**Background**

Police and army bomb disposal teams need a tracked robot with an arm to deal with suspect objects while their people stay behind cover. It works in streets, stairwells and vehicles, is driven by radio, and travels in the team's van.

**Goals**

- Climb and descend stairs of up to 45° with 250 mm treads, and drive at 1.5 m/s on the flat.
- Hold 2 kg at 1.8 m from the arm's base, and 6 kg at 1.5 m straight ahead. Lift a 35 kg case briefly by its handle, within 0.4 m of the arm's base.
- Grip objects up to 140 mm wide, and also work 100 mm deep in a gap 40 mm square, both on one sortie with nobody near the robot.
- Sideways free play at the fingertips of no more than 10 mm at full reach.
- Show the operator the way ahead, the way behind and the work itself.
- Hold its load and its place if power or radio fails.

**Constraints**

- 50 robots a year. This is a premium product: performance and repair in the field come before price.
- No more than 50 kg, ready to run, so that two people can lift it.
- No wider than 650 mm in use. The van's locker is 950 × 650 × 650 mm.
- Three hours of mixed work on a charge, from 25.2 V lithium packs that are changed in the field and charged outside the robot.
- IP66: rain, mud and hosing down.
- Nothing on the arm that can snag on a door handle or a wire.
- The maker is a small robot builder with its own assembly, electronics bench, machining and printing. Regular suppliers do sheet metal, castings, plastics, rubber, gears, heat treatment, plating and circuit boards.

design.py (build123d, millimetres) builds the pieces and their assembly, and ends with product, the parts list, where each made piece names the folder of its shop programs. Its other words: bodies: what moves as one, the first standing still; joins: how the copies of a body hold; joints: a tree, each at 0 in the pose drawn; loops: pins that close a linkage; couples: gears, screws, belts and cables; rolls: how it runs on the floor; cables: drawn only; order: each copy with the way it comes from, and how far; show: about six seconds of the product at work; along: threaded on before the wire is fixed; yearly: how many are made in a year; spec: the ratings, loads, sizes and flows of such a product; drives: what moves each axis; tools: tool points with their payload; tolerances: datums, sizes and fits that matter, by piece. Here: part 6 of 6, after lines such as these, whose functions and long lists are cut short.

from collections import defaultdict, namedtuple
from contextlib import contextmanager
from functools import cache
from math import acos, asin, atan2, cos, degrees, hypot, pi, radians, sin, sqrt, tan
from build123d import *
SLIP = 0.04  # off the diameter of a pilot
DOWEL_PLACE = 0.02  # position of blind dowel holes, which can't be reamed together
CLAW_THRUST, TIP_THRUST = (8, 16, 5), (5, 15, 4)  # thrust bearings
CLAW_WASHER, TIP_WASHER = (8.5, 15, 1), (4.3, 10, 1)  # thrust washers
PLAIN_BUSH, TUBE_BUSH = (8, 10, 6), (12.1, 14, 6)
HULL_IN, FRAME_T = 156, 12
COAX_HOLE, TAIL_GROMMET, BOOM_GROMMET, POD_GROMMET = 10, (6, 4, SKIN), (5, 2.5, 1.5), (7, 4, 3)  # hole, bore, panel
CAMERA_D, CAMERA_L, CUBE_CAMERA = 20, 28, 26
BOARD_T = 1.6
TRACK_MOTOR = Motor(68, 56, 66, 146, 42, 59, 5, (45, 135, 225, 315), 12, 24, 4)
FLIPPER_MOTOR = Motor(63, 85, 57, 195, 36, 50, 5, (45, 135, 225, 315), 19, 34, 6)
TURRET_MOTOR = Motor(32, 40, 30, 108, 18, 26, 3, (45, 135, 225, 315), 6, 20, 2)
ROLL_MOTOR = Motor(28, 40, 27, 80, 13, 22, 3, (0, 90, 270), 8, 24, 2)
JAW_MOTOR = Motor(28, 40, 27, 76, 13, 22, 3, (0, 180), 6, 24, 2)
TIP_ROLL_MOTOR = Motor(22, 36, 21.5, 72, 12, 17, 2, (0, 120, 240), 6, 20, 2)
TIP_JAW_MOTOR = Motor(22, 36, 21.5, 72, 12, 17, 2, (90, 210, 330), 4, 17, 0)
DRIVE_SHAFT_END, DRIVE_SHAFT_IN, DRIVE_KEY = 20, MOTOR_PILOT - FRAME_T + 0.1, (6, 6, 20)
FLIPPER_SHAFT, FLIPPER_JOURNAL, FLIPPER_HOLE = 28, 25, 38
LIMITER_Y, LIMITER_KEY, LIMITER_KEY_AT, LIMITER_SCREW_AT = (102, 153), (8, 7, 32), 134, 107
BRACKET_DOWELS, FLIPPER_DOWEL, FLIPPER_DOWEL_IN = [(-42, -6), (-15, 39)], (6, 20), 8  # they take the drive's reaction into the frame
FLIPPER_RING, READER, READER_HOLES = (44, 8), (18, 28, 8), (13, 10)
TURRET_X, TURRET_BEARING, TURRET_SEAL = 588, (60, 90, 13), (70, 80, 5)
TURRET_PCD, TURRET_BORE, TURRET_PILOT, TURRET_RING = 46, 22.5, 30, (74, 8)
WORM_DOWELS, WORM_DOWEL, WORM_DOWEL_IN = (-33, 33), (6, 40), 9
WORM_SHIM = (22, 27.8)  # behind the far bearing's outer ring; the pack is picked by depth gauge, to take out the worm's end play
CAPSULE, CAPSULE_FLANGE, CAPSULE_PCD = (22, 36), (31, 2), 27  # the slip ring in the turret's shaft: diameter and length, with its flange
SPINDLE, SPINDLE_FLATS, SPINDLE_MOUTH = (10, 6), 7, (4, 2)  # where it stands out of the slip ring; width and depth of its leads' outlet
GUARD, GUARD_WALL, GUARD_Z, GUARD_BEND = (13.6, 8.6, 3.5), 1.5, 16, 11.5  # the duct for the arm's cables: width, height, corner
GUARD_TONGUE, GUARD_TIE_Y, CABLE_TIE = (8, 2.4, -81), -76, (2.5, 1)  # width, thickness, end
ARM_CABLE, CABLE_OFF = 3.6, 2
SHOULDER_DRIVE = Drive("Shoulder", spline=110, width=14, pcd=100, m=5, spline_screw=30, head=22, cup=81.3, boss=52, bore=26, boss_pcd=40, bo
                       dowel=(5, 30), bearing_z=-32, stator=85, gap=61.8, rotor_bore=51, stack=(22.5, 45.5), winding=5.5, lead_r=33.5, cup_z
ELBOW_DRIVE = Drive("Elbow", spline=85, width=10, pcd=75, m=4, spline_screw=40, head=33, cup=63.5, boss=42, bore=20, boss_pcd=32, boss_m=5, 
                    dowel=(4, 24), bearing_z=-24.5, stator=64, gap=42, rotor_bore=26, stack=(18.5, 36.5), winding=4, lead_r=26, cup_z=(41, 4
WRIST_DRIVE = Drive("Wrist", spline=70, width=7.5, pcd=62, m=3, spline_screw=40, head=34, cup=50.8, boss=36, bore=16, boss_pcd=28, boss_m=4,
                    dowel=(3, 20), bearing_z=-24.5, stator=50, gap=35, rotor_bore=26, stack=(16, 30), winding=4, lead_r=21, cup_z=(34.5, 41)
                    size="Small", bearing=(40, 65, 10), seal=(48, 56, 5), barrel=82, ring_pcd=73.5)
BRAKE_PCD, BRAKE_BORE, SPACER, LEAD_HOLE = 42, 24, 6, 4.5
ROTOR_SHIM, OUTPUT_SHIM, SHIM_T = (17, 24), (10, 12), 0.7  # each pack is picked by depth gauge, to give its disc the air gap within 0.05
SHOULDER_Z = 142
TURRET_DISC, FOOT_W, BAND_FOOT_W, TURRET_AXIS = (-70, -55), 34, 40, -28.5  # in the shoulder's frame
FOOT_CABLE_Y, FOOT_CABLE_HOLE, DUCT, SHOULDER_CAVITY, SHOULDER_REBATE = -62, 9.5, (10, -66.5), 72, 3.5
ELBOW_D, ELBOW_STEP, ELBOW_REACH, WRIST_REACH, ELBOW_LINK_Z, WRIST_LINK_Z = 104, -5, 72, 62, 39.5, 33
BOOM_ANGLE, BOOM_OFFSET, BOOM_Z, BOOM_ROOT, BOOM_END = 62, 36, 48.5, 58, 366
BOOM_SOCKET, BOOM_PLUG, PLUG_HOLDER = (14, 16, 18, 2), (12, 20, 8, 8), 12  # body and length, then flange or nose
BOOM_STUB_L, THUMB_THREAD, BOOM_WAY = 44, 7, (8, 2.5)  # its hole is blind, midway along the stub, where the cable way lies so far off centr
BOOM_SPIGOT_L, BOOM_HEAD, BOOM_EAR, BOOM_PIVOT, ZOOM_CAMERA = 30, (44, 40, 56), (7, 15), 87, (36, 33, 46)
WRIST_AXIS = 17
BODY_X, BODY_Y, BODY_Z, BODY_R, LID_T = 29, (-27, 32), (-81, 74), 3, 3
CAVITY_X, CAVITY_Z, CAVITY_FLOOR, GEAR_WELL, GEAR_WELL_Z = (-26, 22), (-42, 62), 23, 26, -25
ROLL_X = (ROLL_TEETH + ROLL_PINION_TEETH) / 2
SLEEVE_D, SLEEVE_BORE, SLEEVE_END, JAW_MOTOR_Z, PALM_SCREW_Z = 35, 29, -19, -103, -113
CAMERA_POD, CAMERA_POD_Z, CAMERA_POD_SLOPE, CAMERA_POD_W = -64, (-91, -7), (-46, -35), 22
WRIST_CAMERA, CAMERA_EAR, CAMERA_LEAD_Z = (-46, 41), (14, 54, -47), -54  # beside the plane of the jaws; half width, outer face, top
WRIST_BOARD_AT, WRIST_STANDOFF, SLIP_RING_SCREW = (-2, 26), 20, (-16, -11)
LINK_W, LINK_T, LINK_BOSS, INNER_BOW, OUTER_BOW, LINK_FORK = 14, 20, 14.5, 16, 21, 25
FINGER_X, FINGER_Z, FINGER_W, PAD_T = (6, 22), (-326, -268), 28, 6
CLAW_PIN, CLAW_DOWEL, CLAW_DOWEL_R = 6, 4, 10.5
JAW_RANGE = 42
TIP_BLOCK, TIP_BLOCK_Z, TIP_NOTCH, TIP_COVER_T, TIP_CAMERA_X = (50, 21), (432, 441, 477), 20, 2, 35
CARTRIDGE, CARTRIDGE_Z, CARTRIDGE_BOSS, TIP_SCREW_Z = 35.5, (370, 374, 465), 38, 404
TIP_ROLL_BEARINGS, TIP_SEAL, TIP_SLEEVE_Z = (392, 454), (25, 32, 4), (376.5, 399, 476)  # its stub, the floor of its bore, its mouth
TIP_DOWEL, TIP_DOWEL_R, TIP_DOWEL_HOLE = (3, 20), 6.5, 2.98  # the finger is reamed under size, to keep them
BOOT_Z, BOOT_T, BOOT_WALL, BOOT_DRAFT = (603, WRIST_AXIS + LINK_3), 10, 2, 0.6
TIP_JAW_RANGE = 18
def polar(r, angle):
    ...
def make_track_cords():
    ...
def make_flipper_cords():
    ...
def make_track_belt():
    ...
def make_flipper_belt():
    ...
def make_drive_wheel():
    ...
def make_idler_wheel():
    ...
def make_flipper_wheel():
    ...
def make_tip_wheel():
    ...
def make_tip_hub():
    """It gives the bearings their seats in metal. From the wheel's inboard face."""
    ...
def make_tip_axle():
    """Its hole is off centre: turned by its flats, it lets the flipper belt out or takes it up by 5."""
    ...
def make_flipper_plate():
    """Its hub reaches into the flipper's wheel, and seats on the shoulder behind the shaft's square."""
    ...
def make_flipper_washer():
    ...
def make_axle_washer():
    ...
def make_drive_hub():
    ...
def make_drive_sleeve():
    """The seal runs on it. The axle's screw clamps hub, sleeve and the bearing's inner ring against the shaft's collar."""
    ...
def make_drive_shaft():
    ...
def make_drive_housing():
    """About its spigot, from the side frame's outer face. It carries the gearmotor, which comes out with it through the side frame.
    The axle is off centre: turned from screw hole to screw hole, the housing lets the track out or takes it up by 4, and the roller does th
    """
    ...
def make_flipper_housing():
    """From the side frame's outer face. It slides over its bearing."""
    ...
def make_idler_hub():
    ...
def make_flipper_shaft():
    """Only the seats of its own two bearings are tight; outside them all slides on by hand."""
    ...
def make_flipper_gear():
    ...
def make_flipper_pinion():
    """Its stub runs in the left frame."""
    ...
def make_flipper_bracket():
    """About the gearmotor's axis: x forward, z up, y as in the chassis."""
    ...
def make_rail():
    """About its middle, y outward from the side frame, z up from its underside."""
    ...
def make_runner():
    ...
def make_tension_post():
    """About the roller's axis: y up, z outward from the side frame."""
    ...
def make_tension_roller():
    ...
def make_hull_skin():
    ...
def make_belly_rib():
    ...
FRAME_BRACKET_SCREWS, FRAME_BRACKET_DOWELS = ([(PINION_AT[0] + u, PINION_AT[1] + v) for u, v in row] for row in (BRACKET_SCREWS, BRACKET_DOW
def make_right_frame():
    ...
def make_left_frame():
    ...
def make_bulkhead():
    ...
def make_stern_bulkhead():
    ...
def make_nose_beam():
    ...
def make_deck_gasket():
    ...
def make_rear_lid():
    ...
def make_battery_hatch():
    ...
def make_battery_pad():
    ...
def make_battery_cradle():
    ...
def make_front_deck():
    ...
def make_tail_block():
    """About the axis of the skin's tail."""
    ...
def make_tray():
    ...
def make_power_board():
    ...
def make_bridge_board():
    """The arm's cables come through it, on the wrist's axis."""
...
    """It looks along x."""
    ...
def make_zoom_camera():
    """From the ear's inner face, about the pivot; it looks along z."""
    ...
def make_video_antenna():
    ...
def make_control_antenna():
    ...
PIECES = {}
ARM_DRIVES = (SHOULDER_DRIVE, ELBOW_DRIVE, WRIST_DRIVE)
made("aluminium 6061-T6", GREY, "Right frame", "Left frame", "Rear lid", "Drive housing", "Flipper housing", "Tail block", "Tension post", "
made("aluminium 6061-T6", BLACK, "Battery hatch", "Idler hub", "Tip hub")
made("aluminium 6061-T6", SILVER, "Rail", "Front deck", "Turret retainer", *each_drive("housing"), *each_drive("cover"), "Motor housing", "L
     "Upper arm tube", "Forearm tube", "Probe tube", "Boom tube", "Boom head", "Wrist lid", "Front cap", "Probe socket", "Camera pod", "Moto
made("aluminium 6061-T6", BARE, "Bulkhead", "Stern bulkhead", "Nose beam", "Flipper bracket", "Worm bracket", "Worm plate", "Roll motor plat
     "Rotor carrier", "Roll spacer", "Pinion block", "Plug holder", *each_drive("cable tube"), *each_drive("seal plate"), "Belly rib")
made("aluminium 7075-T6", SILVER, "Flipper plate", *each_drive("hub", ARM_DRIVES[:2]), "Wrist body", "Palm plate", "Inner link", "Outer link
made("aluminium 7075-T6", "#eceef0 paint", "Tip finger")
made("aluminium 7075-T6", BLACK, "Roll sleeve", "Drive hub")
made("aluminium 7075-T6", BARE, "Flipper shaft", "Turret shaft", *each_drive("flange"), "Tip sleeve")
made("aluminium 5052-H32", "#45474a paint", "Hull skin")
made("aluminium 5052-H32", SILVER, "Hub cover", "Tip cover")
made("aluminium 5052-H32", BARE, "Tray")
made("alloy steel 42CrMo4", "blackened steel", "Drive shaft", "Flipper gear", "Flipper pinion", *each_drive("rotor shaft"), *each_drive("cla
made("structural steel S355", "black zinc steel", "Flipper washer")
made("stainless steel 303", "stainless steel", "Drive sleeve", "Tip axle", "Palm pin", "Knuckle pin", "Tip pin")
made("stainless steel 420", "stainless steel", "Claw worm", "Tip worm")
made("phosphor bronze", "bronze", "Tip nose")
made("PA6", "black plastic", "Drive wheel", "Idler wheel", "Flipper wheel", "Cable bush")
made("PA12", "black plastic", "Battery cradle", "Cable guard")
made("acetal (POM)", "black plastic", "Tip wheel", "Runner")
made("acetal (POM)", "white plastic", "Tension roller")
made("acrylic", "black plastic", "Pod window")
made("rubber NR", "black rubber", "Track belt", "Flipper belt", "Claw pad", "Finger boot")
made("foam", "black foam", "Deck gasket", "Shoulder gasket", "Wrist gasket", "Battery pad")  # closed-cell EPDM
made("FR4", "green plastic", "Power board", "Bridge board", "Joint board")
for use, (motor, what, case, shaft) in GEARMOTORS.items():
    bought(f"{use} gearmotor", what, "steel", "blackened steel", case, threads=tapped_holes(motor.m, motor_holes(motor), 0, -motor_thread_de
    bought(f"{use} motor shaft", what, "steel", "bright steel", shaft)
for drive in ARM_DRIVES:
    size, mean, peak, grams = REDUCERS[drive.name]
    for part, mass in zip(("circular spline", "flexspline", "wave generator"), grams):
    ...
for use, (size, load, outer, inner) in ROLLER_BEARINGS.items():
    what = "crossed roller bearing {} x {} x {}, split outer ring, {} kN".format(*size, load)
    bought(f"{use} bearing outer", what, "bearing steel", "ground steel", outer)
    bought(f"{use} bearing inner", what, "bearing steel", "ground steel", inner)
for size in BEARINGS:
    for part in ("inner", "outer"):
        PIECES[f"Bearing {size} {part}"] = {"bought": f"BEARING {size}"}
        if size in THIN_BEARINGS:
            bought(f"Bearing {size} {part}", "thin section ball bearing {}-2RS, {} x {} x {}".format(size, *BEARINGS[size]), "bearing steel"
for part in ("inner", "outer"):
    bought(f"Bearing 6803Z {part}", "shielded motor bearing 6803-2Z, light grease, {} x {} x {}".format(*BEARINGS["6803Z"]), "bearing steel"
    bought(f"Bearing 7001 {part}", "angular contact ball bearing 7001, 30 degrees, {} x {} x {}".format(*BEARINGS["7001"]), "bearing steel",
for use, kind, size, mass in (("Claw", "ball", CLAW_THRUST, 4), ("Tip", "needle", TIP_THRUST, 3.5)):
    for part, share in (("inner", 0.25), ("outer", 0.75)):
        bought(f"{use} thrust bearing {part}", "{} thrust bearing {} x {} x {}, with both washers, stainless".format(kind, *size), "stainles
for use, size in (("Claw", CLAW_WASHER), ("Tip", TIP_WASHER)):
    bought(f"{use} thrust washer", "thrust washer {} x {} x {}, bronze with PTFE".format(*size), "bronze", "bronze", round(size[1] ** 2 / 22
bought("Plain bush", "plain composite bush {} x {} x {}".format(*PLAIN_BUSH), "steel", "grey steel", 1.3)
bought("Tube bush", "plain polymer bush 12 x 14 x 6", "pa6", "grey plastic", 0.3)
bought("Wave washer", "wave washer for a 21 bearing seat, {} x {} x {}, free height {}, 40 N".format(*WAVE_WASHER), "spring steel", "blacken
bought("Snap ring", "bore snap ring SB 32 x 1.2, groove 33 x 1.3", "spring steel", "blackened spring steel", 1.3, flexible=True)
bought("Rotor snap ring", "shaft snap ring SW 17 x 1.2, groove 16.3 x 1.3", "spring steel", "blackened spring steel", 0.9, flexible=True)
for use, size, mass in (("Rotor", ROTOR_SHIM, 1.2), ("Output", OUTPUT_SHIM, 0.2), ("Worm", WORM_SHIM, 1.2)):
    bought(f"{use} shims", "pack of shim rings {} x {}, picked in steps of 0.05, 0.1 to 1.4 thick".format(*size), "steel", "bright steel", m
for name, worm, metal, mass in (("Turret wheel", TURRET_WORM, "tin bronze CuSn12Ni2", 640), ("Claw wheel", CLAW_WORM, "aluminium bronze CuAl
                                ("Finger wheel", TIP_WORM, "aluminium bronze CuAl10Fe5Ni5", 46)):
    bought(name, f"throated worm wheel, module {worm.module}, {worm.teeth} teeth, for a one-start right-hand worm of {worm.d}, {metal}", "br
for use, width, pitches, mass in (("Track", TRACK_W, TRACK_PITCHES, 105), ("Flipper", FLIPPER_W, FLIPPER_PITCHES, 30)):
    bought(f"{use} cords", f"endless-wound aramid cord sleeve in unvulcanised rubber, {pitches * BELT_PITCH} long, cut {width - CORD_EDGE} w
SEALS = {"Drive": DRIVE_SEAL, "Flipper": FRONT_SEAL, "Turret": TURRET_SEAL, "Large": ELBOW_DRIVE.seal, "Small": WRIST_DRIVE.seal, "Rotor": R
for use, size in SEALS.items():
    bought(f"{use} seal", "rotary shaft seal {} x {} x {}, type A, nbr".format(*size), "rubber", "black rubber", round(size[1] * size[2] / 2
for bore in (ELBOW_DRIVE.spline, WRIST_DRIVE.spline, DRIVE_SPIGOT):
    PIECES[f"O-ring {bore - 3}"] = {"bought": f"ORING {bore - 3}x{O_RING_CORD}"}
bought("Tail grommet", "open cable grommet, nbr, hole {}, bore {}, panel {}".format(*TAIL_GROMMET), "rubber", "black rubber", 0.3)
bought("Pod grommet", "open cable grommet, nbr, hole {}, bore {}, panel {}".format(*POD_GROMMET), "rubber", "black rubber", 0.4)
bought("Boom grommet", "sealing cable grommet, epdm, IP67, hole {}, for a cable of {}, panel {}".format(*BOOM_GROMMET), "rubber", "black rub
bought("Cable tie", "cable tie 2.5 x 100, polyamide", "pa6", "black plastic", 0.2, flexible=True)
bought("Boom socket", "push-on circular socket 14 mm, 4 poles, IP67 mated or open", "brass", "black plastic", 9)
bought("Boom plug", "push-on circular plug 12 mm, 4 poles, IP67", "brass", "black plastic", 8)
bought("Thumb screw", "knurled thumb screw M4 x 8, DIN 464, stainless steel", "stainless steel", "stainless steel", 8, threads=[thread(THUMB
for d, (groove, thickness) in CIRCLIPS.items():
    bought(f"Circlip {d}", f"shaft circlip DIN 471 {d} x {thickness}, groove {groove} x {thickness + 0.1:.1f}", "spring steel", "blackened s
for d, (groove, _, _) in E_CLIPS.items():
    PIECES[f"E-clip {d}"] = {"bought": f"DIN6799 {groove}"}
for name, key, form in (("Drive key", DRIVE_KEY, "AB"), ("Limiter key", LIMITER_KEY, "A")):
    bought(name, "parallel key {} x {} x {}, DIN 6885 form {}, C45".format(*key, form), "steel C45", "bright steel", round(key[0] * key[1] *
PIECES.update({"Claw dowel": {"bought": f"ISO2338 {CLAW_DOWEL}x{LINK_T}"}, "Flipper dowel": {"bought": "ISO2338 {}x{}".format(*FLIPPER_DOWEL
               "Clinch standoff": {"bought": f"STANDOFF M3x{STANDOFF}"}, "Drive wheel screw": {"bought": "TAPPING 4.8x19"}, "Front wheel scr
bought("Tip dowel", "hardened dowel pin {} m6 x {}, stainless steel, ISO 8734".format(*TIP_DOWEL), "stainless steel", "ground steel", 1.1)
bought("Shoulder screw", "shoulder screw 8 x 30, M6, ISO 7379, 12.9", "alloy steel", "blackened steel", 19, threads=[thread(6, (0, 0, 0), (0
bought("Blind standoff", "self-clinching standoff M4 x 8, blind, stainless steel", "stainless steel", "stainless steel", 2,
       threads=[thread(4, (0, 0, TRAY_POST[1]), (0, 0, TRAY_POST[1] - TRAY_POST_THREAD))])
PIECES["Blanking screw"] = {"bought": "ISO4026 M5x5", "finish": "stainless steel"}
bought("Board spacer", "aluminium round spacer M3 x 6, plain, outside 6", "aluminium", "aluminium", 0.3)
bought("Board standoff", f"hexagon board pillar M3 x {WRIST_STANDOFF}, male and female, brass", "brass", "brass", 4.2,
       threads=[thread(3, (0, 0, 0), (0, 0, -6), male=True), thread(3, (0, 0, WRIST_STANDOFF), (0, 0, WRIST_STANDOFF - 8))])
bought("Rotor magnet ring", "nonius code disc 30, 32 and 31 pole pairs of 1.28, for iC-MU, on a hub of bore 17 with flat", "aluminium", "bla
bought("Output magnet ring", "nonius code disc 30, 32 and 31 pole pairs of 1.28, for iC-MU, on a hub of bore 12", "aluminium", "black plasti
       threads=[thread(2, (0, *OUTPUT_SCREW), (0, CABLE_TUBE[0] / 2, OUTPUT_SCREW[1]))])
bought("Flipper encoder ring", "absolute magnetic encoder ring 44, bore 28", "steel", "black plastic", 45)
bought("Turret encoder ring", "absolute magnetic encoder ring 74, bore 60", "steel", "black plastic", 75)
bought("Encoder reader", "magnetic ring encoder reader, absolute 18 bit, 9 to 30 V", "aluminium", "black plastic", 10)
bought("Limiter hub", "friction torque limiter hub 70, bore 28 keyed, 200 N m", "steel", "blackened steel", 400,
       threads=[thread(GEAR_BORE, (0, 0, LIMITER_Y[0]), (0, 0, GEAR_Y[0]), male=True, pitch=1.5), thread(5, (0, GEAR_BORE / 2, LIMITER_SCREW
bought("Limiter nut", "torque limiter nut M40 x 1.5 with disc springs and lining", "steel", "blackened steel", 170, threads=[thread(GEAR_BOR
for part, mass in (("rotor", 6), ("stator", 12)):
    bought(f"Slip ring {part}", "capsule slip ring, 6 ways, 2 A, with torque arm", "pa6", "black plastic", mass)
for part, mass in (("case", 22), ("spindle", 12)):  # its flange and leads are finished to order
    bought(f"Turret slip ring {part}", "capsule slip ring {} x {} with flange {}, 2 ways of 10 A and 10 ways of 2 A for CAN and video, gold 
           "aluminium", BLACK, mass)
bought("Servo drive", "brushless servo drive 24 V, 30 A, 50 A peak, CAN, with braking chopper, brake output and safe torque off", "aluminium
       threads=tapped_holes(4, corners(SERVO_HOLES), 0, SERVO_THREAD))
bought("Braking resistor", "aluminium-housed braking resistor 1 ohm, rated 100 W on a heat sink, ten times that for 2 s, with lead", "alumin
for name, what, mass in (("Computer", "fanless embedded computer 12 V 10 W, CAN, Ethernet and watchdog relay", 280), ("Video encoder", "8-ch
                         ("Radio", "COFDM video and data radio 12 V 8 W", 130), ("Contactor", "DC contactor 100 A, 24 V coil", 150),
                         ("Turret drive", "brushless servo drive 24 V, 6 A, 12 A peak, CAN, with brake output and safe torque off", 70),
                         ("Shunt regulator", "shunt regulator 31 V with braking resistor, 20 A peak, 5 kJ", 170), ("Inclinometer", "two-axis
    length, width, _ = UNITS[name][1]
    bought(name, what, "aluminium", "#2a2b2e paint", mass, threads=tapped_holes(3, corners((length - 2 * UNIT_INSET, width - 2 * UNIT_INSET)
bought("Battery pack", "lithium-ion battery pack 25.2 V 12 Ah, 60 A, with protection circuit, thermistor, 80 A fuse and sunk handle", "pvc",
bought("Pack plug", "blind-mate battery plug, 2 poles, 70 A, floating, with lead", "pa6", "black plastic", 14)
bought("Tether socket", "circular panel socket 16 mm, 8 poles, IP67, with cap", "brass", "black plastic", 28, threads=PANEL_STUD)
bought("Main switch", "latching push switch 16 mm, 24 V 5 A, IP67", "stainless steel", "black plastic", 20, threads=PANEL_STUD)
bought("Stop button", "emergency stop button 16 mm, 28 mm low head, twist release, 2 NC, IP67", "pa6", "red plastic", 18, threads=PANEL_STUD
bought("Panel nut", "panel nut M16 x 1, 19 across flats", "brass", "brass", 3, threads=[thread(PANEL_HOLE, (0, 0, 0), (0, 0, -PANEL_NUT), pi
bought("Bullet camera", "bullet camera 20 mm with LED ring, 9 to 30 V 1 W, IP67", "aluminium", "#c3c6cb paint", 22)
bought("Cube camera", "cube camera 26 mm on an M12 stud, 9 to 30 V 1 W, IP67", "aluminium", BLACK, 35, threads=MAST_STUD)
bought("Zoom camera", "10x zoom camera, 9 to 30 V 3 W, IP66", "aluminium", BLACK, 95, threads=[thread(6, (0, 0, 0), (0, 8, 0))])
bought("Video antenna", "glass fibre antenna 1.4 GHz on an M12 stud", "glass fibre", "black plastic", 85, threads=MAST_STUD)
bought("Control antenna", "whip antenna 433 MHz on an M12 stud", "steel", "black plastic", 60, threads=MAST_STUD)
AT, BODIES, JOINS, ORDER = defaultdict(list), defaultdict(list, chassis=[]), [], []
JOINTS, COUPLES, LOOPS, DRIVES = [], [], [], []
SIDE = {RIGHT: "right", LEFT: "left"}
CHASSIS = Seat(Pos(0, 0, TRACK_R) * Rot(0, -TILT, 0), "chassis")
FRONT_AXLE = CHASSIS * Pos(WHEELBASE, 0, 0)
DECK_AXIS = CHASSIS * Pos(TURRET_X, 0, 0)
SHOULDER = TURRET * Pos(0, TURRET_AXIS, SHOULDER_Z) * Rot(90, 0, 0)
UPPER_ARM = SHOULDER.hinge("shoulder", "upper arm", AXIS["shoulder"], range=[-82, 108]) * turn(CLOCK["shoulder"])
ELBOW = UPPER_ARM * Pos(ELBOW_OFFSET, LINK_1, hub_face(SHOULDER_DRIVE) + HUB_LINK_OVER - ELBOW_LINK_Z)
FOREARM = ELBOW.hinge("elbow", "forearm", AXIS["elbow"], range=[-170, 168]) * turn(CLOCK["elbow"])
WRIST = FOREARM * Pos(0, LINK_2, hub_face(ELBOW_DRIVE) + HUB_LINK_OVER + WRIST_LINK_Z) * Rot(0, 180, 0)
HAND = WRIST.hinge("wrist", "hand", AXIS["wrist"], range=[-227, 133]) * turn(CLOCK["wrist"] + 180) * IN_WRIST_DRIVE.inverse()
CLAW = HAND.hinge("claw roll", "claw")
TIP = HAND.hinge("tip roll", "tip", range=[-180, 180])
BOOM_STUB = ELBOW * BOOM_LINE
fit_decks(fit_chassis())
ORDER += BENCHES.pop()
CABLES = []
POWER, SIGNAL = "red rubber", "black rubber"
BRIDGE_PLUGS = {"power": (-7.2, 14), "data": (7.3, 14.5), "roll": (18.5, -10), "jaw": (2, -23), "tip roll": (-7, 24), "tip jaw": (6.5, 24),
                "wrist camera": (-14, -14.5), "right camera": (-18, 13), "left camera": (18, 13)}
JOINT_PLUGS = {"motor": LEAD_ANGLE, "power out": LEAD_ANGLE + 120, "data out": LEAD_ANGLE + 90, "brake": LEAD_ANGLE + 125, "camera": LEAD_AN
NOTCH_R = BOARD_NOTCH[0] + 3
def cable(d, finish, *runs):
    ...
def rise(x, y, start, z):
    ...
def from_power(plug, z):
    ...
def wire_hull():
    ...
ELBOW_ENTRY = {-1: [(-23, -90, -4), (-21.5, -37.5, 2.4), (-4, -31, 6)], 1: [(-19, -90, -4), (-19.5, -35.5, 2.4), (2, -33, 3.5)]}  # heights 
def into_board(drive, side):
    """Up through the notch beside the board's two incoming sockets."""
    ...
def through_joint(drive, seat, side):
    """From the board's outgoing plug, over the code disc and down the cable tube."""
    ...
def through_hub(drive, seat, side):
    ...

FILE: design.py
def wire_arm():
    for side, finish, source in ((-1, POWER, from_power("arm", 26)), (1, SIGNAL, from_power("arm data", 31))):
        x, z, duct = side * CABLE_OFF, source[1][2], board_z(SHOULDER_DRIVE) - 2
        past = GUARD_TONGUE[2] - 20 - x
        cable(ARM_CABLE, finish, (CHASSIS, *source, (262, 9 - x, z), (490 - x, 9 - x, z), (490 - x, -45, -6), (490 - x, past, -6), (550, past, -6), (TURRET_X + x, past, GUARD_Z),
                                  *rise(TURRET_X + x, 0, GUARD_Z, SPINDLE_END + SPINDLE_MOUTH[1])))
        cable(ARM_CABLE, finish, (SHOULDER, (x, CAPSULE_FACE + CAPSULE[1] - SHOULDER_Z, TURRET_AXIS), (x, FOOT_CABLE_Y, TURRET_AXIS), (x, FOOT_CABLE_Y, duct), (x, -36, duct), into_board(SHOULDER_DRIVE, side)))
        entry = [(u, v, ELBOW_DRIVE.cup_z[1] + h) for u, v, h in ELBOW_ENTRY[side]]
        cable(ARM_CABLE, finish, through_joint(SHOULDER_DRIVE, SHOULDER, side), through_hub(SHOULDER_DRIVE, UPPER_ARM, side), (ELBOW, *entry, into_board(ELBOW_DRIVE, side)))
        cable(ARM_CABLE, finish, through_joint(ELBOW_DRIVE, ELBOW, side), through_hub(ELBOW_DRIVE, FOREARM, side), (WRIST, (x, -90, WRIST_LINK_Z + 4), (x, -31, WRIST_DRIVE.cup_z[1] + 3), into_board(WRIST_DRIVE, side)))
        plug = from_wrist_board("power" if side < 0 else "data", BODY_Y[0] + 4)
        cable(ARM_CABLE, finish, through_joint(WRIST_DRIVE, WRIST, side), (HAND, (x, 50, WRIST_AXIS), (x, plug[1][1], WRIST_AXIS), *plug[::-1]))
    for drive, seat in zip(ARM_DRIVES, (SHOULDER, ELBOW, WRIST)):
        board = board_z(drive)
        cable(3, POWER, (seat, *rise(*lead_hole(drive), drive.stack[1] + drive.winding, drive.cup_z[1] + 2), (*polar(NOTCH_R - 0.5, JOINT_PLUGS["motor"]), board + 2)))
        cable(1.5, SIGNAL, (seat, (*polar(BRAKE_PCD / 2, JOINT_PLUGS["brake"]), board - SPACER), (*polar(NOTCH_R, JOINT_PLUGS["brake"]), board - 2), (*polar(NOTCH_R, JOINT_PLUGS["brake"]), board + 2)))
    head, mouth, way = BOOM_END + BOOM_HEAD[2], BOOM_ROOT + BOOM_STUB_L, BOOM_Z + BOOM_WAY[1]
    cable(2.5, SIGNAL, (ELBOW, *rise(*polar(NOTCH_R, JOINT_PLUGS["camera"]), board_z(ELBOW_DRIVE) + 2, way), (-12, 29, way), (-3, 37, way)),
          (BOOM_STUB, *rise(0, -BOOM_WAY[1], 35, mouth - BOOM_SOCKET[1])))
    cable(2.5, SIGNAL, (BOOM_STUB.of("boom"), (0, 0, mouth + BOOM_SOCKET[3] + BOOM_PLUG[1]), (0, 0, head - 40), (0, 4, head - 15), (0, 4, BOOM_END + BOOM_PIVOT - ZOOM_CAMERA[2] / 2)))


def from_wrist_board(plug, y):
    x, z = WRIST_BOARD_AT[0] + BRIDGE_PLUGS[plug][0], WRIST_BOARD_AT[1] + BRIDGE_PLUGS[plug][1]
    return [(x, CAVITY_FLOOR - WRIST_STANDOFF - BOARD_T - 1, z), (x, y, z)]


def wire_hand():
    hand = lambda d, *corners: cable(d, SIGNAL, (HAND, *corners))
    lead = from_wrist_board("roll", -8.5)
    hand(2.5, *lead, (ROLL_X - 10.5, -8.5, lead[1][2]))
    lead = from_wrist_board("jaw", -16)
    hand(2.5, *lead, (0, -16, -13.5), (0, -9, -13.5))
    cable(2.5, SIGNAL, (CLAW, *rise(0, 0, SLEEVE_END - 5, JAW_MOTOR_Z + JAW_MOTOR.length)))
    lead, (x, y) = from_wrist_board("wrist camera", -8), WRIST_CAMERA
    hand(2.5, *lead, (-15, 0, POD_CABLE_Z + 3), (-22, 0, POD_CABLE_Z), (-40, 0, POD_CABLE_Z), (x, 0, CAMERA_LEAD_Z), (x, y, CAMERA_LEAD_Z), (x, y, CAMERA_POD_Z[0] + CAMERA_L))
    hand(2.5, *from_wrist_board("tip roll", -9), (-3, -6, 72), (0, 0, CARTRIDGE_Z[0] - TIP_ROLL_MOTOR.length))
    groove, low, past = CARTRIDGE / 2 - CABLE_GROOVE[1] / 2, TIP_BLOCK_Z[0] + 2.5, CARTRIDGE_Z[0] - TIP_ROLL_MOTOR.length - 20
    for side, word in SIDE.items():
        hand(1.8, *from_wrist_board(f"{word} camera", -8), (side * 7, -4, 64), (side * 6, -4, 140), (side * 15, -1, past), (side * groove, -1, CARTRIDGE_Z[0] - 7), (side * groove, -1, low),
             (side * (TIP_CAMERA_X - 2), -1, low), (side * (TIP_CAMERA_X - 2), -1, TIP_BLOCK_Z[2] - CAMERA_L))
    r, step, way_in = TIP_LEAD_HOLE[0], TIP_ROLL_BEARINGS[0], CARTRIDGE_Z[1] + 4.5
    cable(1.8, SIGNAL, (HAND, *from_wrist_board("tip jaw", -9), (3, -6, 72), (5, -2, 140), (15, 1, past), (groove, 1, CARTRIDGE_Z[0] - 7), (groove, 1, way_in), (10.3, 1, way_in)),
          (TIP, (r, 0, step), (r, 0, TIP_SLEEVE_Z[2] - TIP_JAW_MOTOR.length)))
    slack = [["hand", HAND.point(*polar(8.2, angle), way_in + angle / 190), HAND.way(Vector(*polar(1, angle + 90), 0.04).normalized())] for angle in range(90, 1891, 45)]
    stations = CABLES[-1]["through"]
    turning = next(k for k, station in enumerate(stations) if station[0] == "tip")
    stations[turning:turning] = slack  # five loose turns round the sleeve's stub take up more than a whole turn of the tip, either way


wire_hull()
wire_arm()
wire_hand()


product = {
    "name": "Tracked EOD robot",
    "yearly": 50,
    "pieces": PIECES,
    "bodies": dict(BODIES),
    "joins": JOINS,
    "joints": JOINTS,
    "couples": COUPLES,
    "loops": LOOPS,
    "drives": DRIVES,
    "rolls": {"along": [1, 0, 0], "wheels": [["right track", "Drive wheel-1"], ["left track", "Drive wheel-2"]]},  # it runs on the belts round these wheels
    "tools": [{"on": "Claw pad-1", "at": CLAW.point(0, 0, sum(FINGER_Z) / 2), "payload_kg": 6}, {"on": "Finger boot-1", "at": TIP.point(0, 0, BOOT_Z[1] - 10), "payload_kg": 2}],
    # Each joint's dowel holes are reamed through flange and link, as a pair; the flexspline is fitted as it comes
    "tolerances": {"together": [["Shoulder flange", "Shoulder hub"], ["Elbow flange", "Elbow hub"], ["Wrist flange", "Wrist body"], ["Worm bracket", "Front deck"]],
                   "Left frame": {"features": [{"at": [x, y, -FLIPPER_DOWEL_IN / 2], "d": FLIPPER_DOWEL[0], "position": DOWEL_PLACE} for x, y in FRAME_BRACKET_DOWELS]},
                   "Flipper bracket": {"features": [{"at": [x, HULL_IN - FLIPPER_DOWEL_IN / 2, z], "d": FLIPPER_DOWEL[0], "position": DOWEL_PLACE} for x, z in BRACKET_DOWELS]}},
    "cables": CABLES,
    "order": ORDER,
    "show": [{"move": {"roll": 350, "wrist": -172}, "seconds": 1.2},
             {"move": {"shoulder": 50, "elbow": 85, "lower jaw": JAW_RANGE}, "seconds": 1.2},
             {"move": {"lower jaw": 8}, "seconds": 0.4},
             {"move": {"shoulder": 15, "elbow": 10, "turret": 50, "claw roll": 180}, "seconds": 1.2},
             {"move": {"wrist": 0, "tip roll": 90, "left tip jaw": TIP_JAW_RANGE}, "seconds": 1},
             {"move": {"shoulder": 0, "elbow": 0, "turret": 0, "left tip jaw": 0, "flippers": -70}, "seconds": 1},
             {"move": {"flippers": 0, "roll": 0}, "seconds": 0.7}],
    "spec": {"grams": 50000, "volts": 25.2, "ip": 66, "run_hours": 3,
             "loads": [{"on": "Claw pad-1", "newtons": 60, "way": [0, 0, -1], "at": CLAW.point(0, 0, sum(FINGER_Z) / 2)},
                       {"on": "Finger boot-1", "newtons": 20, "way": [0, 0, -1], "at": TIP.point(0, 0, BOOT_Z[1] - 10)}]},
}

if __name__ == "__main__":
    assembly = Compound(children=[
        *[place * make_right_frame() for place in AT["Right frame"]],  # Right frame
        *[place * make_left_frame() for place in AT["Left frame"]],  # Left frame
        *[place * make_rear_lid() for place in AT["Rear lid"]],  # Rear lid
        *[place * make_drive_housing() for place in AT["Drive housing"]],  # Drive housing
        *[place * make_flipper_housing() for place in AT["Flipper housing"]],  # Flipper housing
        *[place * make_tail_block() for place in AT["Tail block"]],  # Tail block
        *[place * make_tension_post() for place in AT["Tension post"]],  # Tension post
        *[place * make_tip_cartridge() for place in AT["Tip cartridge"]],  # Tip cartridge
        *[place * make_tip_palm() for place in AT["Tip palm"]],  # Tip palm
        *[place * make_battery_hatch() for place in AT["Battery hatch"]],  # Battery hatch
        *[place * make_idler_hub() for place in AT["Idler hub"]],  # Idler hub
        *[place * make_tip_hub() for place in AT["Tip hub"]],  # Tip hub
        *[place * make_flipper_washer() for place in AT["Flipper washer"]],  # Flipper washer
        *[place * make_rail() for place in AT["Rail"]],  # Rail
        *[place * make_front_deck() for place in AT["Front deck"]],  # Front deck
        *[place * make_turret_retainer() for place in AT["Turret retainer"]],  # Turret retainer
        *[place * make_shoulder_housing() for place in AT["Shoulder housing"]],  # Shoulder housing
        *[place * make_elbow_housing() for place in AT["Elbow housing"]],  # Elbow housing
        *[place * make_wrist_housing() for place in AT["Wrist housing"]],  # Wrist housing
        *[place * make_shoulder_cover() for place in AT["Shoulder cover"]],  # Shoulder cover
        *[place * make_elbow_cover() for place in AT["Elbow cover"]],  # Elbow cover
        *[place * make_wrist_cover() for place in AT["Wrist cover"]],  # Wrist cover
        *[place * make_motor_housing() for place in AT["Motor housing"]],  # Motor housing
        *[place * make_large_retainer() for place in AT["Large retainer"]],  # Large retainer
        *[place * make_small_retainer() for place in AT["Small retainer"]],  # Small retainer
        *[place * make_upper_arm_tube() for place in AT["Upper arm tube"]],  # Upper arm tube
        *[place * make_forearm_tube() for place in AT["Forearm tube"]],  # Forearm tube
        *[place * make_probe_tube() for place in AT["Probe tube"]],  # Probe tube
        *[place * make_boom_tube() for place in AT["Boom tube"]],  # Boom tube
        *[place * make_boom_head() for place in AT["Boom head"]],  # Boom head
        *[place * make_front_cap() for place in AT["Front cap"]],  # Front cap
        *[place * make_probe_socket() for place in AT["Probe socket"]],  # Probe socket
        *[place * make_camera_pod() for place in AT["Camera pod"]],  # Camera pod
        *[place * make_motor_pod() for place in AT["Motor pod"]],  # Motor pod
        *[place * make_tip_block() for place in AT["Tip block"]],  # Tip block
        *[place * make_claw_nose() for place in AT["Claw nose"]],  # Claw nose
        *[place * make_axle_washer() for place in AT["Axle washer"]],  # Axle washer
        *[place * make_bulkhead() for place in AT["Bulkhead"]],  # Bulkhead
        *[place * make_stern_bulkhead() for place in AT["Stern bulkhead"]],  # Stern bulkhead
        *[place * make_nose_beam() for place in AT["Nose beam"]],  # Nose beam
        *[place * make_belly_rib() for place in AT["Belly rib"]],  # Belly rib
        *[place * make_flipper_bracket() for place in AT["Flipper bracket"]],  # Flipper bracket
        *[place * make_worm_bracket() for place in AT["Worm bracket"]],  # Worm bracket
        *[place * make_worm_plate() for place in AT["Worm plate"]],  # Worm plate
        *[place * make_roll_motor_plate() for place in AT["Roll motor plate"]],  # Roll motor plate
        *[place * make_elbow_stator_cup() for place in AT["Elbow stator cup"]],  # Elbow stator cup
        *[place * make_wrist_stator_cup() for place in AT["Wrist stator cup"]],  # Wrist stator cup
        *[place * make_shoulder_seal_plate() for place in AT["Shoulder seal plate"]],  # Shoulder seal plate
        *[place * make_elbow_seal_plate() for place in AT["Elbow seal plate"]],  # Elbow seal plate
        *[place * make_wrist_seal_plate() for place in AT["Wrist seal plate"]],  # Wrist seal plate
        *[place * make_rotor_carrier() for place in AT["Rotor carrier"]],  # Rotor carrier
        *[place * make_roll_spacer() for place in AT["Roll spacer"]],  # Roll spacer
        *[place * make_pinion_block() for place in AT["Pinion block"]],  # Pinion block
        *[place * make_shoulder_cable_tube() for place in AT["Shoulder cable tube"]],  # Shoulder cable tube
        *[place * make_elbow_cable_tube() for place in AT["Elbow cable tube"]],  # Elbow cable tube
        *[place * make_wrist_cable_tube() for place in AT["Wrist cable tube"]],  # Wrist cable tube
        *[place * make_flipper_plate() for place in AT["Flipper plate"]],  # Flipper plate
        *[place * make_shoulder_hub() for place in AT["Shoulder hub"]],  # Shoulder hub
        *[place * make_elbow_hub() for place in AT["Elbow hub"]],  # Elbow hub
        *[place * make_wrist_body() for place in AT["Wrist body"]],  # Wrist body
        *[place * make_palm_plate() for place in AT["Palm plate"]],  # Palm plate
        *[place * make_inner_link() for place in AT["Inner link"]],  # Inner link
        *[place * make_outer_link() for place in AT["Outer link"]],  # Outer link
        *[place * make_claw_finger() for place in AT["Claw finger"]],  # Claw finger
        *[place * make_tip_finger() for place in AT["Tip finger"]],  # Tip finger
        *[place * make_roll_sleeve() for place in AT["Roll sleeve"]],  # Roll sleeve
        *[place * make_drive_hub() for place in AT["Drive hub"]],  # Drive hub
        *[place * make_flipper_shaft() for place in AT["Flipper shaft"]],  # Flipper shaft
        *[place * make_turret_shaft() for place in AT["Turret shaft"]],  # Turret shaft
        *[place * make_shoulder_flange() for place in AT["Shoulder flange"]],  # Shoulder flange
        *[place * make_elbow_flange() for place in AT["Elbow flange"]],  # Elbow flange
        *[place * make_wrist_flange() for place in AT["Wrist flange"]],  # Wrist flange
        *[place * make_tip_sleeve() for place in AT["Tip sleeve"]],  # Tip sleeve
        *[place * make_hull_skin() for place in AT["Hull skin"]],  # Hull skin
        *[place * make_hub_cover() for place in AT["Hub cover"]],  # Hub cover
        *[place * make_wrist_lid() for place in AT["Wrist lid"]],  # Wrist lid
        *[place * make_tip_cover() for place in AT["Tip cover"]],  # Tip cover
        *[place * make_tray() for place in AT["Tray"]],  # Tray
        *[place * make_drive_shaft() for place in AT["Drive shaft"]],  # Drive shaft
        *[place * make_drive_sleeve() for place in AT["Drive sleeve"]],  # Drive sleeve
        *[place * make_flipper_gear() for place in AT["Flipper gear"]],  # Flipper gear
        *[place * make_flipper_pinion() for place in AT["Flipper pinion"]],  # Flipper pinion
        *[place * make_shoulder_rotor_shaft() for place in AT["Shoulder rotor shaft"]],  # Shoulder rotor shaft
        *[place * make_elbow_rotor_shaft() for place in AT["Elbow rotor shaft"]],  # Elbow rotor shaft
        *[place * make_wrist_rotor_shaft() for place in AT["Wrist rotor shaft"]],  # Wrist rotor shaft
        *[place * make_shoulder_clamp_ring() for place in AT["Shoulder clamp ring"]],  # Shoulder clamp ring
        *[place * make_elbow_clamp_ring() for place in AT["Elbow clamp ring"]],  # Elbow clamp ring
        *[place * make_wrist_clamp_ring() for place in AT["Wrist clamp ring"]],  # Wrist clamp ring
        *[place * make_turret_worm() for place in AT["Turret worm"]],  # Turret worm
        *[place * make_roll_gear() for place in AT["Roll gear"]],  # Roll gear
        *[place * make_roll_pinion() for place in AT["Roll pinion"]],  # Roll pinion
        *[place * make_tip_axle() for place in AT["Tip axle"]],  # Tip axle
        *[place * make_claw_worm() for place in AT["Claw worm"]],  # Claw worm
        *[place * make_tip_worm() for place in AT["Tip worm"]],  # Tip worm
        *[place * make_palm_pin() for place in AT["Palm pin"]],  # Palm pin
        *[place * make_knuckle_pin() for place in AT["Knuckle pin"]],  # Knuckle pin
        *[place * make_tip_pin() for place in AT["Tip pin"]],  # Tip pin
        *[place * make_turret_wheel() for place in AT["Turret wheel"]],  # Turret wheel
        *[place * make_claw_wheel() for place in AT["Claw wheel"]],  # Claw wheel
        *[place * make_finger_wheel() for place in AT["Finger wheel"]],  # Finger wheel
        *[place * make_tip_nose() for place in AT["Tip nose"]],  # Tip nose
        *[place * make_drive_wheel() for place in AT["Drive wheel"]],  # Drive wheel
        *[place * make_idler_wheel() for place in AT["Idler wheel"]],  # Idler wheel
        *[place * make_flipper_wheel() for place in AT["Flipper wheel"]],  # Flipper wheel
        *[place * make_cable_bush() for place in AT["Cable bush"]],  # Cable bush
        *[place * make_battery_cradle() for place in AT["Battery cradle"]],  # Battery cradle
        *[place * make_cable_guard() for place in AT["Cable guard"]],  # Cable guard
        *[place * make_tip_wheel() for place in AT["Tip wheel"]],  # Tip wheel
        *[place * make_runner() for place in AT["Runner"]],  # Runner
        *[place * make_plug_holder() for place in AT["Plug holder"]],  # Plug holder
        *[place * make_tension_roller() for place in AT["Tension roller"]],  # Tension roller
        *[place * make_pod_window() for place in AT["Pod window"]],  # Pod window
        *[place * make_track_belt() for place in AT["Track belt"]],  # Track belt
        *[place * make_flipper_belt() for place in AT["Flipper belt"]],  # Flipper belt
        *[place * make_track_cords() for place in AT["Track cords"]],  # Track cords
        *[place * make_flipper_cords() for place in AT["Flipper cords"]],  # Flipper cords
        *[place * make_claw_pad() for place in AT["Claw pad"]],  # Claw pad
        *[place * make_finger_boot() for place in AT["Finger boot"]],  # Finger boot
        *[place * make_deck_gasket() for place in AT["Deck gasket"]],  # Deck gasket
        *[place * make_shoulder_gasket() for place in AT["Shoulder gasket"]],  # Shoulder gasket
        *[place * make_wrist_gasket() for place in AT["Wrist gasket"]],  # Wrist gasket
        *[place * make_battery_pad() for place in AT["Battery pad"]],  # Battery pad
        *[place * make_power_board() for place in AT["Power board"]],  # Power board
        *[place * make_bridge_board() for place in AT["Bridge board"]],  # Bridge board
        *[place * make_joint_board() for place in AT["Joint board"]],  # Joint board
        *[place * make_gearmotor(TRACK_MOTOR) for place in AT["Track gearmotor"]],  # Track gearmotor
        *[place * make_motor_shaft(TRACK_MOTOR) for place in AT["Track motor shaft"]],  # Track motor shaft
        *[place * make_gearmotor(FLIPPER_MOTOR) for place in AT["Flipper gearmotor"]],  # Flipper gearmotor
        *[place * make_motor_shaft(FLIPPER_MOTOR) for place in AT["Flipper motor shaft"]],  # Flipper motor shaft
        *[place * make_gearmotor(TURRET_MOTOR) for place in AT["Turret gearmotor"]],  # Turret gearmotor
        *[place * make_motor_shaft(TURRET_MOTOR) for place in AT["Turret motor shaft"]],  # Turret motor shaft
        *[place * make_gearmotor(ROLL_MOTOR) for place in AT["Roll gearmotor"]],  # Roll gearmotor
        *[place * make_motor_shaft(ROLL_MOTOR) for place in AT["Roll motor shaft"]],  # Roll motor shaft
        *[place * make_gearmotor(JAW_MOTOR) for place in AT["Jaw gearmotor"]],  # Jaw gearmotor
        *[place * make_motor_shaft(JAW_MOTOR) for place in AT["Jaw motor shaft"]],  # Jaw motor shaft
        *[place * make_gearmotor(TIP_ROLL_MOTOR) for place in AT["Tip roll gearmotor"]],  # Tip roll gearmotor
        *[place * make_motor_shaft(TIP_ROLL_MOTOR) for place in AT["Tip roll motor shaft"]],  # Tip roll motor shaft
        *[place * make_gearmotor(TIP_JAW_MOTOR) for place in AT["Tip jaw gearmotor"]],  # Tip jaw gearmotor
        *[place * make_motor_shaft(TIP_JAW_MOTOR) for place in AT["Tip jaw motor shaft"]],  # Tip jaw motor shaft
        *[place * make_circular_spline(SHOULDER_DRIVE) for place in AT["Shoulder circular spline"]],  # Shoulder circular spline
        *[place * make_flexspline(SHOULDER_DRIVE) for place in AT["Shoulder flexspline"]],  # Shoulder flexspline
        *[place * make_friction_shim(SHOULDER_DRIVE) for place in AT["Shoulder friction shim"]],  # Shoulder friction shim
        *[place * make_wave_generator(SHOULDER_DRIVE) for place in AT["Shoulder wave generator"]],  # Shoulder wave generator
        *[place * make_stator(SHOULDER_DRIVE) for place in AT["Shoulder stator"]],  # Shoulder stator
        *[place * make_rotor(SHOULDER_DRIVE) for place in AT["Shoulder rotor"]],  # Shoulder rotor
        *[place * make_brake(SHOULDER_DRIVE) for place in AT["Shoulder brake"]],  # Shoulder brake
        *[place * make_brake_hub(SHOULDER_DRIVE) for place in AT["Shoulder brake hub"]],  # Shoulder brake hub
        *[place * make_dowel(*SHOULDER_DRIVE.dowel) for place in AT["Shoulder dowel"]],  # Shoulder dowel
        *[place * make_circular_spline(ELBOW_DRIVE) for place in AT["Elbow circular spline"]],  # Elbow circular spline
        *[place * make_flexspline(ELBOW_DRIVE) for place in AT["Elbow flexspline"]],  # Elbow flexspline
        *[place * make_friction_shim(ELBOW_DRIVE) for place in AT["Elbow friction shim"]],  # Elbow friction shim
        *[place * make_wave_generator(ELBOW_DRIVE) for place in AT["Elbow wave generator"]],  # Elbow wave generator
        *[place * make_stator(ELBOW_DRIVE) for place in AT["Elbow stator"]],  # Elbow stator
        *[place * make_rotor(ELBOW_DRIVE) for place in AT["Elbow rotor"]],  # Elbow rotor
        *[place * make_brake(ELBOW_DRIVE) for place in AT["Elbow brake"]],  # Elbow brake
        *[place * make_brake_hub(ELBOW_DRIVE) for place in AT["Elbow brake hub"]],  # Elbow brake hub
        *[place * make_dowel(*ELBOW_DRIVE.dowel) for place in AT["Elbow dowel"]],  # Elbow dowel
        *[place * make_dowel(*WRIST_DRIVE.dowel) for place in AT["Wrist dowel"]],  # Wrist dowel
        *[place * make_circular_spline(WRIST_DRIVE) for place in AT["Wrist circular spline"]],  # Wrist circular spline
        *[place * make_flexspline(WRIST_DRIVE) for place in AT["Wrist flexspline"]],  # Wrist flexspline
        *[place * make_friction_shim(WRIST_DRIVE) for place in AT["Wrist friction shim"]],  # Wrist friction shim
        *[place * make_wave_generator(WRIST_DRIVE) for place in AT["Wrist wave generator"]],  # Wrist wave generator
        *[place * make_stator(WRIST_DRIVE) for place in AT["Wrist stator"]],  # Wrist stator
        *[place * make_rotor(WRIST_DRIVE) for place in AT["Wrist rotor"]],  # Wrist rotor
        *[place * make_brake(WRIST_DRIVE) for place in AT["Wrist brake"]],  # Wrist brake
        *[place * make_brake_hub(WRIST_DRIVE) for place in AT["Wrist brake hub"]],  # Wrist brake hub
        *[place * make_roller_outer_ring(*TURRET_BEARING) for place in AT["Turret bearing outer"]],  # Turret bearing outer

        *[place * make_roller_inner_ring(*TURRET_BEARING) for place in AT["Turret bearing inner"]],  # Turret bearing inner
        *[place * make_roller_outer_ring(*ELBOW_DRIVE.bearing) for place in AT["Large bearing outer"]],  # Large bearing outer
        *[place * make_roller_inner_ring(*ELBOW_DRIVE.bearing) for place in AT["Large bearing inner"]],  # Large bearing inner
        *[place * make_roller_outer_ring(*WRIST_DRIVE.bearing) for place in AT["Small bearing outer"]],  # Small bearing outer
        *[place * make_roller_inner_ring(*WRIST_DRIVE.bearing) for place in AT["Small bearing inner"]],  # Small bearing inner
        *[place * make_inner_ring("7001") for place in AT["Bearing 7001 inner"]],  # Bearing 7001 inner
        *[place * make_outer_ring("7001") for place in AT["Bearing 7001 outer"]],  # Bearing 7001 outer
        *[place * make_inner_ring("6004") for place in AT["Bearing 6004 inner"]],  # Bearing 6004 inner
        *[place * make_outer_ring("6004") for place in AT["Bearing 6004 outer"]],  # Bearing 6004 outer
        *[place * make_inner_ring("6005") for place in AT["Bearing 6005 inner"]],  # Bearing 6005 inner
        *[place * make_outer_ring("6005") for place in AT["Bearing 6005 outer"]],  # Bearing 6005 outer
        *[place * make_inner_ring("6702") for place in AT["Bearing 6702 inner"]],  # Bearing 6702 inner
        *[place * make_outer_ring("6702") for place in AT["Bearing 6702 outer"]],  # Bearing 6702 outer
        *[place * make_inner_ring("6704") for place in AT["Bearing 6704 inner"]],  # Bearing 6704 inner
        *[place * make_outer_ring("6704") for place in AT["Bearing 6704 outer"]],  # Bearing 6704 outer
        *[place * make_inner_ring("6705") for place in AT["Bearing 6705 inner"]],  # Bearing 6705 inner
        *[place * make_outer_ring("6705") for place in AT["Bearing 6705 outer"]],  # Bearing 6705 outer
        *[place * make_thrust_ring(*CLAW_THRUST, True) for place in AT["Claw thrust bearing inner"]],  # Claw thrust bearing inner
        *[place * make_thrust_ring(*CLAW_THRUST, False) for place in AT["Claw thrust bearing outer"]],  # Claw thrust bearing outer
        *[place * make_thrust_ring(*TIP_THRUST, True) for place in AT["Tip thrust bearing inner"]],  # Tip thrust bearing inner
        *[place * make_thrust_ring(*TIP_THRUST, False) for place in AT["Tip thrust bearing outer"]],  # Tip thrust bearing outer
        *[place * make_plain_ring(*CLAW_WASHER) for place in AT["Claw thrust washer"]],  # Claw thrust washer
        *[place * make_plain_ring(*TIP_WASHER) for place in AT["Tip thrust washer"]],  # Tip thrust washer
        *[place * make_plain_ring(*PLAIN_BUSH) for place in AT["Plain bush"]],  # Plain bush
        *[place * make_plain_ring(*TUBE_BUSH) for place in AT["Tube bush"]],  # Tube bush
        *[place * make_wave_washer() for place in AT["Wave washer"]],  # Wave washer
        *[place * make_snap_ring() for place in AT["Snap ring"]],  # Snap ring
        *[place * make_rotor_clip() for place in AT["Rotor snap ring"]],  # Rotor snap ring
        *[place * make_plain_ring(*ROTOR_SHIM, SHIM_T) for place in AT["Rotor shims"]],  # Rotor shims
        *[place * make_plain_ring(*OUTPUT_SHIM, SHIM_T) for place in AT["Output shims"]],  # Output shims
        *[place * make_plain_ring(*WORM_SHIM, SHIM_T) for place in AT["Worm shims"]],  # Worm shims
        *[place * make_inner_ring("6803") for place in AT["Bearing 6803 inner"]],  # Bearing 6803 inner
        *[place * make_outer_ring("6803") for place in AT["Bearing 6803 outer"]],  # Bearing 6803 outer
        *[place * make_inner_ring("6803Z") for place in AT["Bearing 6803Z inner"]],  # Bearing 6803Z inner
        *[place * make_outer_ring("6803Z") for place in AT["Bearing 6803Z outer"]],  # Bearing 6803Z outer
        *[place * make_inner_ring("6805") for place in AT["Bearing 6805 inner"]],  # Bearing 6805 inner
        *[place * make_outer_ring("6805") for place in AT["Bearing 6805 outer"]],  # Bearing 6805 outer
        *[place * make_inner_ring("6807") for place in AT["Bearing 6807 inner"]],  # Bearing 6807 inner
        *[place * make_outer_ring("6807") for place in AT["Bearing 6807 outer"]],  # Bearing 6807 outer
        *[place * make_shaft_seal(*SEALS["Drive"]) for place in AT["Drive seal"]],  # Drive seal
        *[place * make_shaft_seal(*SEALS["Flipper"]) for place in AT["Flipper seal"]],  # Flipper seal
        *[place * make_shaft_seal(*SEALS["Turret"]) for place in AT["Turret seal"]],  # Turret seal
        *[place * make_shaft_seal(*SEALS["Large"]) for place in AT["Large seal"]],  # Large seal
        *[place * make_shaft_seal(*SEALS["Small"]) for place in AT["Small seal"]],  # Small seal
        *[place * make_shaft_seal(*SEALS["Rotor"]) for place in AT["Rotor seal"]],  # Rotor seal
        *[place * make_shaft_seal(*SEALS["Roll"]) for place in AT["Roll seal"]],  # Roll seal
        *[place * make_shaft_seal(*SEALS["Tip"]) for place in AT["Tip seal"]],  # Tip seal
        *[place * make_o_ring(82) for place in AT["O-ring 82"]],  # O-ring 82
        *[place * make_o_ring(67) for place in AT["O-ring 67"]],  # O-ring 67
        *[place * make_o_ring(71) for place in AT["O-ring 71"]],  # O-ring 71
        *[place * make_grommet(*TAIL_GROMMET) for place in AT["Tail grommet"]],  # Tail grommet
        *[place * make_grommet(*BOOM_GROMMET) for place in AT["Boom grommet"]],  # Boom grommet
        *[place * make_grommet(*POD_GROMMET) for place in AT["Pod grommet"]],  # Pod grommet
        *[place * make_cable_tie() for place in AT["Cable tie"]],  # Cable tie
        *[place * make_boom_socket() for place in AT["Boom socket"]],  # Boom socket
        *[place * make_boom_plug() for place in AT["Boom plug"]],  # Boom plug
        *[place * make_thumb_screw() for place in AT["Thumb screw"]],  # Thumb screw
        *[place * make_set_screw(5, 5) for place in AT["Blanking screw"]],  # Blanking screw
        *[place * make_circlip(25) for place in AT["Circlip 25"]],  # Circlip 25
        *[place * make_circlip(35) for place in AT["Circlip 35"]],  # Circlip 35
        *[place * make_e_clip(6) for place in AT["E-clip 6"]],  # E-clip 6
        *[place * make_key(*DRIVE_KEY, square_end=True) for place in AT["Drive key"]],  # Drive key
        *[place * make_key(*LIMITER_KEY) for place in AT["Limiter key"]],  # Limiter key
        *[place * make_dowel(CLAW_DOWEL, LINK_T) for place in AT["Claw dowel"]],  # Claw dowel
        *[place * make_dowel(*TIP_DOWEL) for place in AT["Tip dowel"]],  # Tip dowel
        *[place * make_dowel(*WORM_DOWEL) for place in AT["Bracket dowel"]],  # Bracket dowel
        *[place * make_dowel(*FLIPPER_DOWEL) for place in AT["Flipper dowel"]],  # Flipper dowel
        *[place * make_clinch_standoff() for place in AT["Clinch standoff"]],  # Clinch standoff
        *[place * make_tapping_screw(19) for place in AT["Drive wheel screw"]],  # Drive wheel screw
        *[place * make_tapping_screw(32) for place in AT["Front wheel screw"]],  # Front wheel screw
        *[place * make_shoulder_screw() for place in AT["Shoulder screw"]],  # Shoulder screw
        *[place * make_blind_standoff() for place in AT["Blind standoff"]],  # Blind standoff
        *[place * make_board_spacer() for place in AT["Board spacer"]],  # Board spacer
        *[place * make_board_standoff() for place in AT["Board standoff"]],  # Board standoff
        *[place * make_rotor_magnet_ring() for place in AT["Rotor magnet ring"]],  # Rotor magnet ring
        *[place * make_output_magnet_ring() for place in AT["Output magnet ring"]],  # Output magnet ring
        *[place * make_encoder_ring(FLIPPER_SHAFT + SLIP, *FLIPPER_RING) for place in AT["Flipper encoder ring"]],  # Flipper encoder ring
        *[place * make_encoder_ring(TURRET_BEARING[0], *TURRET_RING) for place in AT["Turret encoder ring"]],  # Turret encoder ring
        *[place * make_encoder_reader() for place in AT["Encoder reader"]],  # Encoder reader
        *[place * make_limiter_hub() for place in AT["Limiter hub"]],  # Limiter hub
        *[place * make_limiter_nut() for place in AT["Limiter nut"]],  # Limiter nut
        *[place * make_slip_ring_rotor() for place in AT["Slip ring rotor"]],  # Slip ring rotor
        *[place * make_slip_ring_stator() for place in AT["Slip ring stator"]],  # Slip ring stator
        *[place * make_turret_slip_ring_case() for place in AT["Turret slip ring case"]],  # Turret slip ring case
        *[place * make_turret_slip_ring_spindle() for place in AT["Turret slip ring spindle"]],  # Turret slip ring spindle
        *[place * make_servo_drive() for place in AT["Servo drive"]],  # Servo drive
        *[place * make_braking_resistor() for place in AT["Braking resistor"]],  # Braking resistor
        *[place * make_unit("Computer") for place in AT["Computer"]],  # Computer
        *[place * make_unit("Video encoder") for place in AT["Video encoder"]],  # Video encoder
        *[place * make_unit("Radio") for place in AT["Radio"]],  # Radio
        *[place * make_unit("Contactor") for place in AT["Contactor"]],  # Contactor
        *[place * make_unit("Turret drive") for place in AT["Turret drive"]],  # Turret drive
        *[place * make_unit("Shunt regulator") for place in AT["Shunt regulator"]],  # Shunt regulator
        *[place * make_unit("Inclinometer") for place in AT["Inclinometer"]],  # Inclinometer
        *[place * make_battery_pack() for place in AT["Battery pack"]],  # Battery pack
        *[place * make_pack_plug() for place in AT["Pack plug"]],  # Pack plug
        *[place * make_tether_socket() for place in AT["Tether socket"]],  # Tether socket
        *[place * make_main_switch() for place in AT["Main switch"]],  # Main switch
        *[place * make_stop_button() for place in AT["Stop button"]],  # Stop button
        *[place * make_panel_nut() for place in AT["Panel nut"]],  # Panel nut
        *[place * make_bullet_camera() for place in AT["Bullet camera"]],  # Bullet camera
        *[place * make_cube_camera() for place in AT["Cube camera"]],  # Cube camera
        *[place * make_zoom_camera() for place in AT["Zoom camera"]],  # Zoom camera
        *[place * make_video_antenna() for place in AT["Video antenna"]],  # Video antenna
        *[place * make_control_antenna() for place in AT["Control antenna"]],  # Control antenna
        *[place * make_button_screw(3, 8) for place in AT["Black button screw M3x8"]],  # Black button screw M3x8
        *[place * make_button_screw(4, 6) for place in AT["Black button screw M4x6"]],  # Black button screw M4x6
        *[place * make_button_screw(4, 8) for place in AT["Black button screw M4x8"]],  # Black button screw M4x8
        *[place * make_button_screw(4, 10) for place in AT["Black button screw M4x10"]],  # Black button screw M4x10
        *[place * make_button_screw(5, 8) for place in AT["Black button screw M5x8"]],  # Black button screw M5x8
        *[place * make_button_screw(5, 10) for place in AT["Black button screw M5x10"]],  # Black button screw M5x10
        *[place * make_button_screw(6, 16) for place in AT["Black button screw M6x16"]],  # Black button screw M6x16
        *[place * make_button_screw(8, 20) for place in AT["Black button screw M8x20"]],  # Black button screw M8x20
        *[place * make_cap_screw(3, 10) for place in AT["Bright cap screw M3x10"]],  # Bright cap screw M3x10
        *[place * make_cap_screw(3, 20) for place in AT["Bright cap screw M3x20"]],  # Bright cap screw M3x20
        *[place * make_cap_screw(3, 22) for place in AT["Bright cap screw M3x22"]],  # Bright cap screw M3x22
        *[place * make_cap_screw(6, 14) for place in AT["Bright cap screw M6x14"]],  # Bright cap screw M6x14
        *[place * make_button_screw(3, 6) for place in AT["Button screw M3x6"]],  # Button screw M3x6
        *[place * make_button_screw(3, 12) for place in AT["Button screw M3x12"]],  # Button screw M3x12
        *[place * make_button_screw(4, 20) for place in AT["Button screw M4x20"]],  # Button screw M4x20
        *[place * make_button_screw(5, 12) for place in AT["Button screw M5x12"]],  # Button screw M5x12
        *[place * make_button_screw(5, 25) for place in AT["Button screw M5x25"]],  # Button screw M5x25
        *[place * make_button_screw(8, 45) for place in AT["Button screw M8x45"]],  # Button screw M8x45
        *[place * make_cap_screw(2, 6) for place in AT["Cap screw M2x6"]],  # Cap screw M2x6
        *[place * make_cap_screw(2, 8) for place in AT["Cap screw M2x8"]],  # Cap screw M2x8
        *[place * make_cap_screw(2, 10) for place in AT["Cap screw M2x10"]],  # Cap screw M2x10
        *[place * make_cap_screw(3, 6) for place in AT["Cap screw M3x6"]],  # Cap screw M3x6
        *[place * make_cap_screw(3, 8) for place in AT["Cap screw M3x8"]],  # Cap screw M3x8
        *[place * make_cap_screw(3, 10) for place in AT["Cap screw M3x10"]],  # Cap screw M3x10
        *[place * make_cap_screw(3, 16) for place in AT["Cap screw M3x16"]],  # Cap screw M3x16
        *[place * make_cap_screw(3, 18) for place in AT["Cap screw M3x18"]],  # Cap screw M3x18
        *[place * make_cap_screw(3, 20) for place in AT["Cap screw M3x20"]],  # Cap screw M3x20
        *[place * make_cap_screw(3, 22) for place in AT["Cap screw M3x22"]],  # Cap screw M3x22
        *[place * make_cap_screw(3, 25) for place in AT["Cap screw M3x25"]],  # Cap screw M3x25
        *[place * make_cap_screw(3, 40) for place in AT["Cap screw M3x40"]],  # Cap screw M3x40
        *[place * make_cap_screw(4, 6) for place in AT["Cap screw M4x6"]],  # Cap screw M4x6
        *[place * make_cap_screw(4, 10) for place in AT["Cap screw M4x10"]],  # Cap screw M4x10
        *[place * make_cap_screw(4, 12) for place in AT["Cap screw M4x12"]],  # Cap screw M4x12
        *[place * make_cap_screw(4, 16) for place in AT["Cap screw M4x16"]],  # Cap screw M4x16
        *[place * make_cap_screw(4, 20) for place in AT["Cap screw M4x20"]],  # Cap screw M4x20
        *[place * make_cap_screw(4, 25) for place in AT["Cap screw M4x25"]],  # Cap screw M4x25
        *[place * make_cap_screw(4, 30) for place in AT["Cap screw M4x30"]],  # Cap screw M4x30
        *[place * make_cap_screw(4, 40) for place in AT["Cap screw M4x40"]],  # Cap screw M4x40
        *[place * make_cap_screw(5, 16) for place in AT["Cap screw M5x16"]],  # Cap screw M5x16
        *[place * make_cap_screw(5, 25) for place in AT["Cap screw M5x25"]],  # Cap screw M5x25
        *[place * make_cap_screw(5, 30) for place in AT["Cap screw M5x30"]],  # Cap screw M5x30
        *[place * make_cap_screw(5, 35) for place in AT["Cap screw M5x35"]],  # Cap screw M5x35
        *[place * make_cap_screw(5, 40) for place in AT["Cap screw M5x40"]],  # Cap screw M5x40
        *[place * make_cap_screw(5, 45) for place in AT["Cap screw M5x45"]],  # Cap screw M5x45
        *[place * make_cap_screw(6, 45) for place in AT["Cap screw M6x45"]],  # Cap screw M6x45
        *[place * make_countersunk_screw(3, 8) for place in AT["Countersunk screw M3x8"]],  # Countersunk screw M3x8
        *[place * make_countersunk_screw(3, 10) for place in AT["Countersunk screw M3x10"]],  # Countersunk screw M3x10
        *[place * make_countersunk_screw(3, 12) for place in AT["Countersunk screw M3x12"]],  # Countersunk screw M3x12
        *[place * make_countersunk_screw(4, 12) for place in AT["Countersunk screw M4x12"]],  # Countersunk screw M4x12
        *[place * make_countersunk_screw(4, 16) for place in AT["Countersunk screw M4x16"]],  # Countersunk screw M4x16
        *[place * make_countersunk_screw(5, 16) for place in AT["Countersunk screw M5x16"]],  # Countersunk screw M5x16
        *[place * make_set_screw(2, 3) for place in AT["Set screw M2x3"]],  # Set screw M2x3
        *[place * make_set_screw(3, 3) for place in AT["Set screw M3x3"]],  # Set screw M3x3
        *[place * make_set_screw(3, 4) for place in AT["Set screw M3x4"]],  # Set screw M3x4
        *[place * make_set_screw(4, 6) for place in AT["Set screw M4x6"]],  # Set screw M4x6
        *[place * make_set_screw(5, 6) for place in AT["Set screw M5x6"]],  # Set screw M5x6
    ])
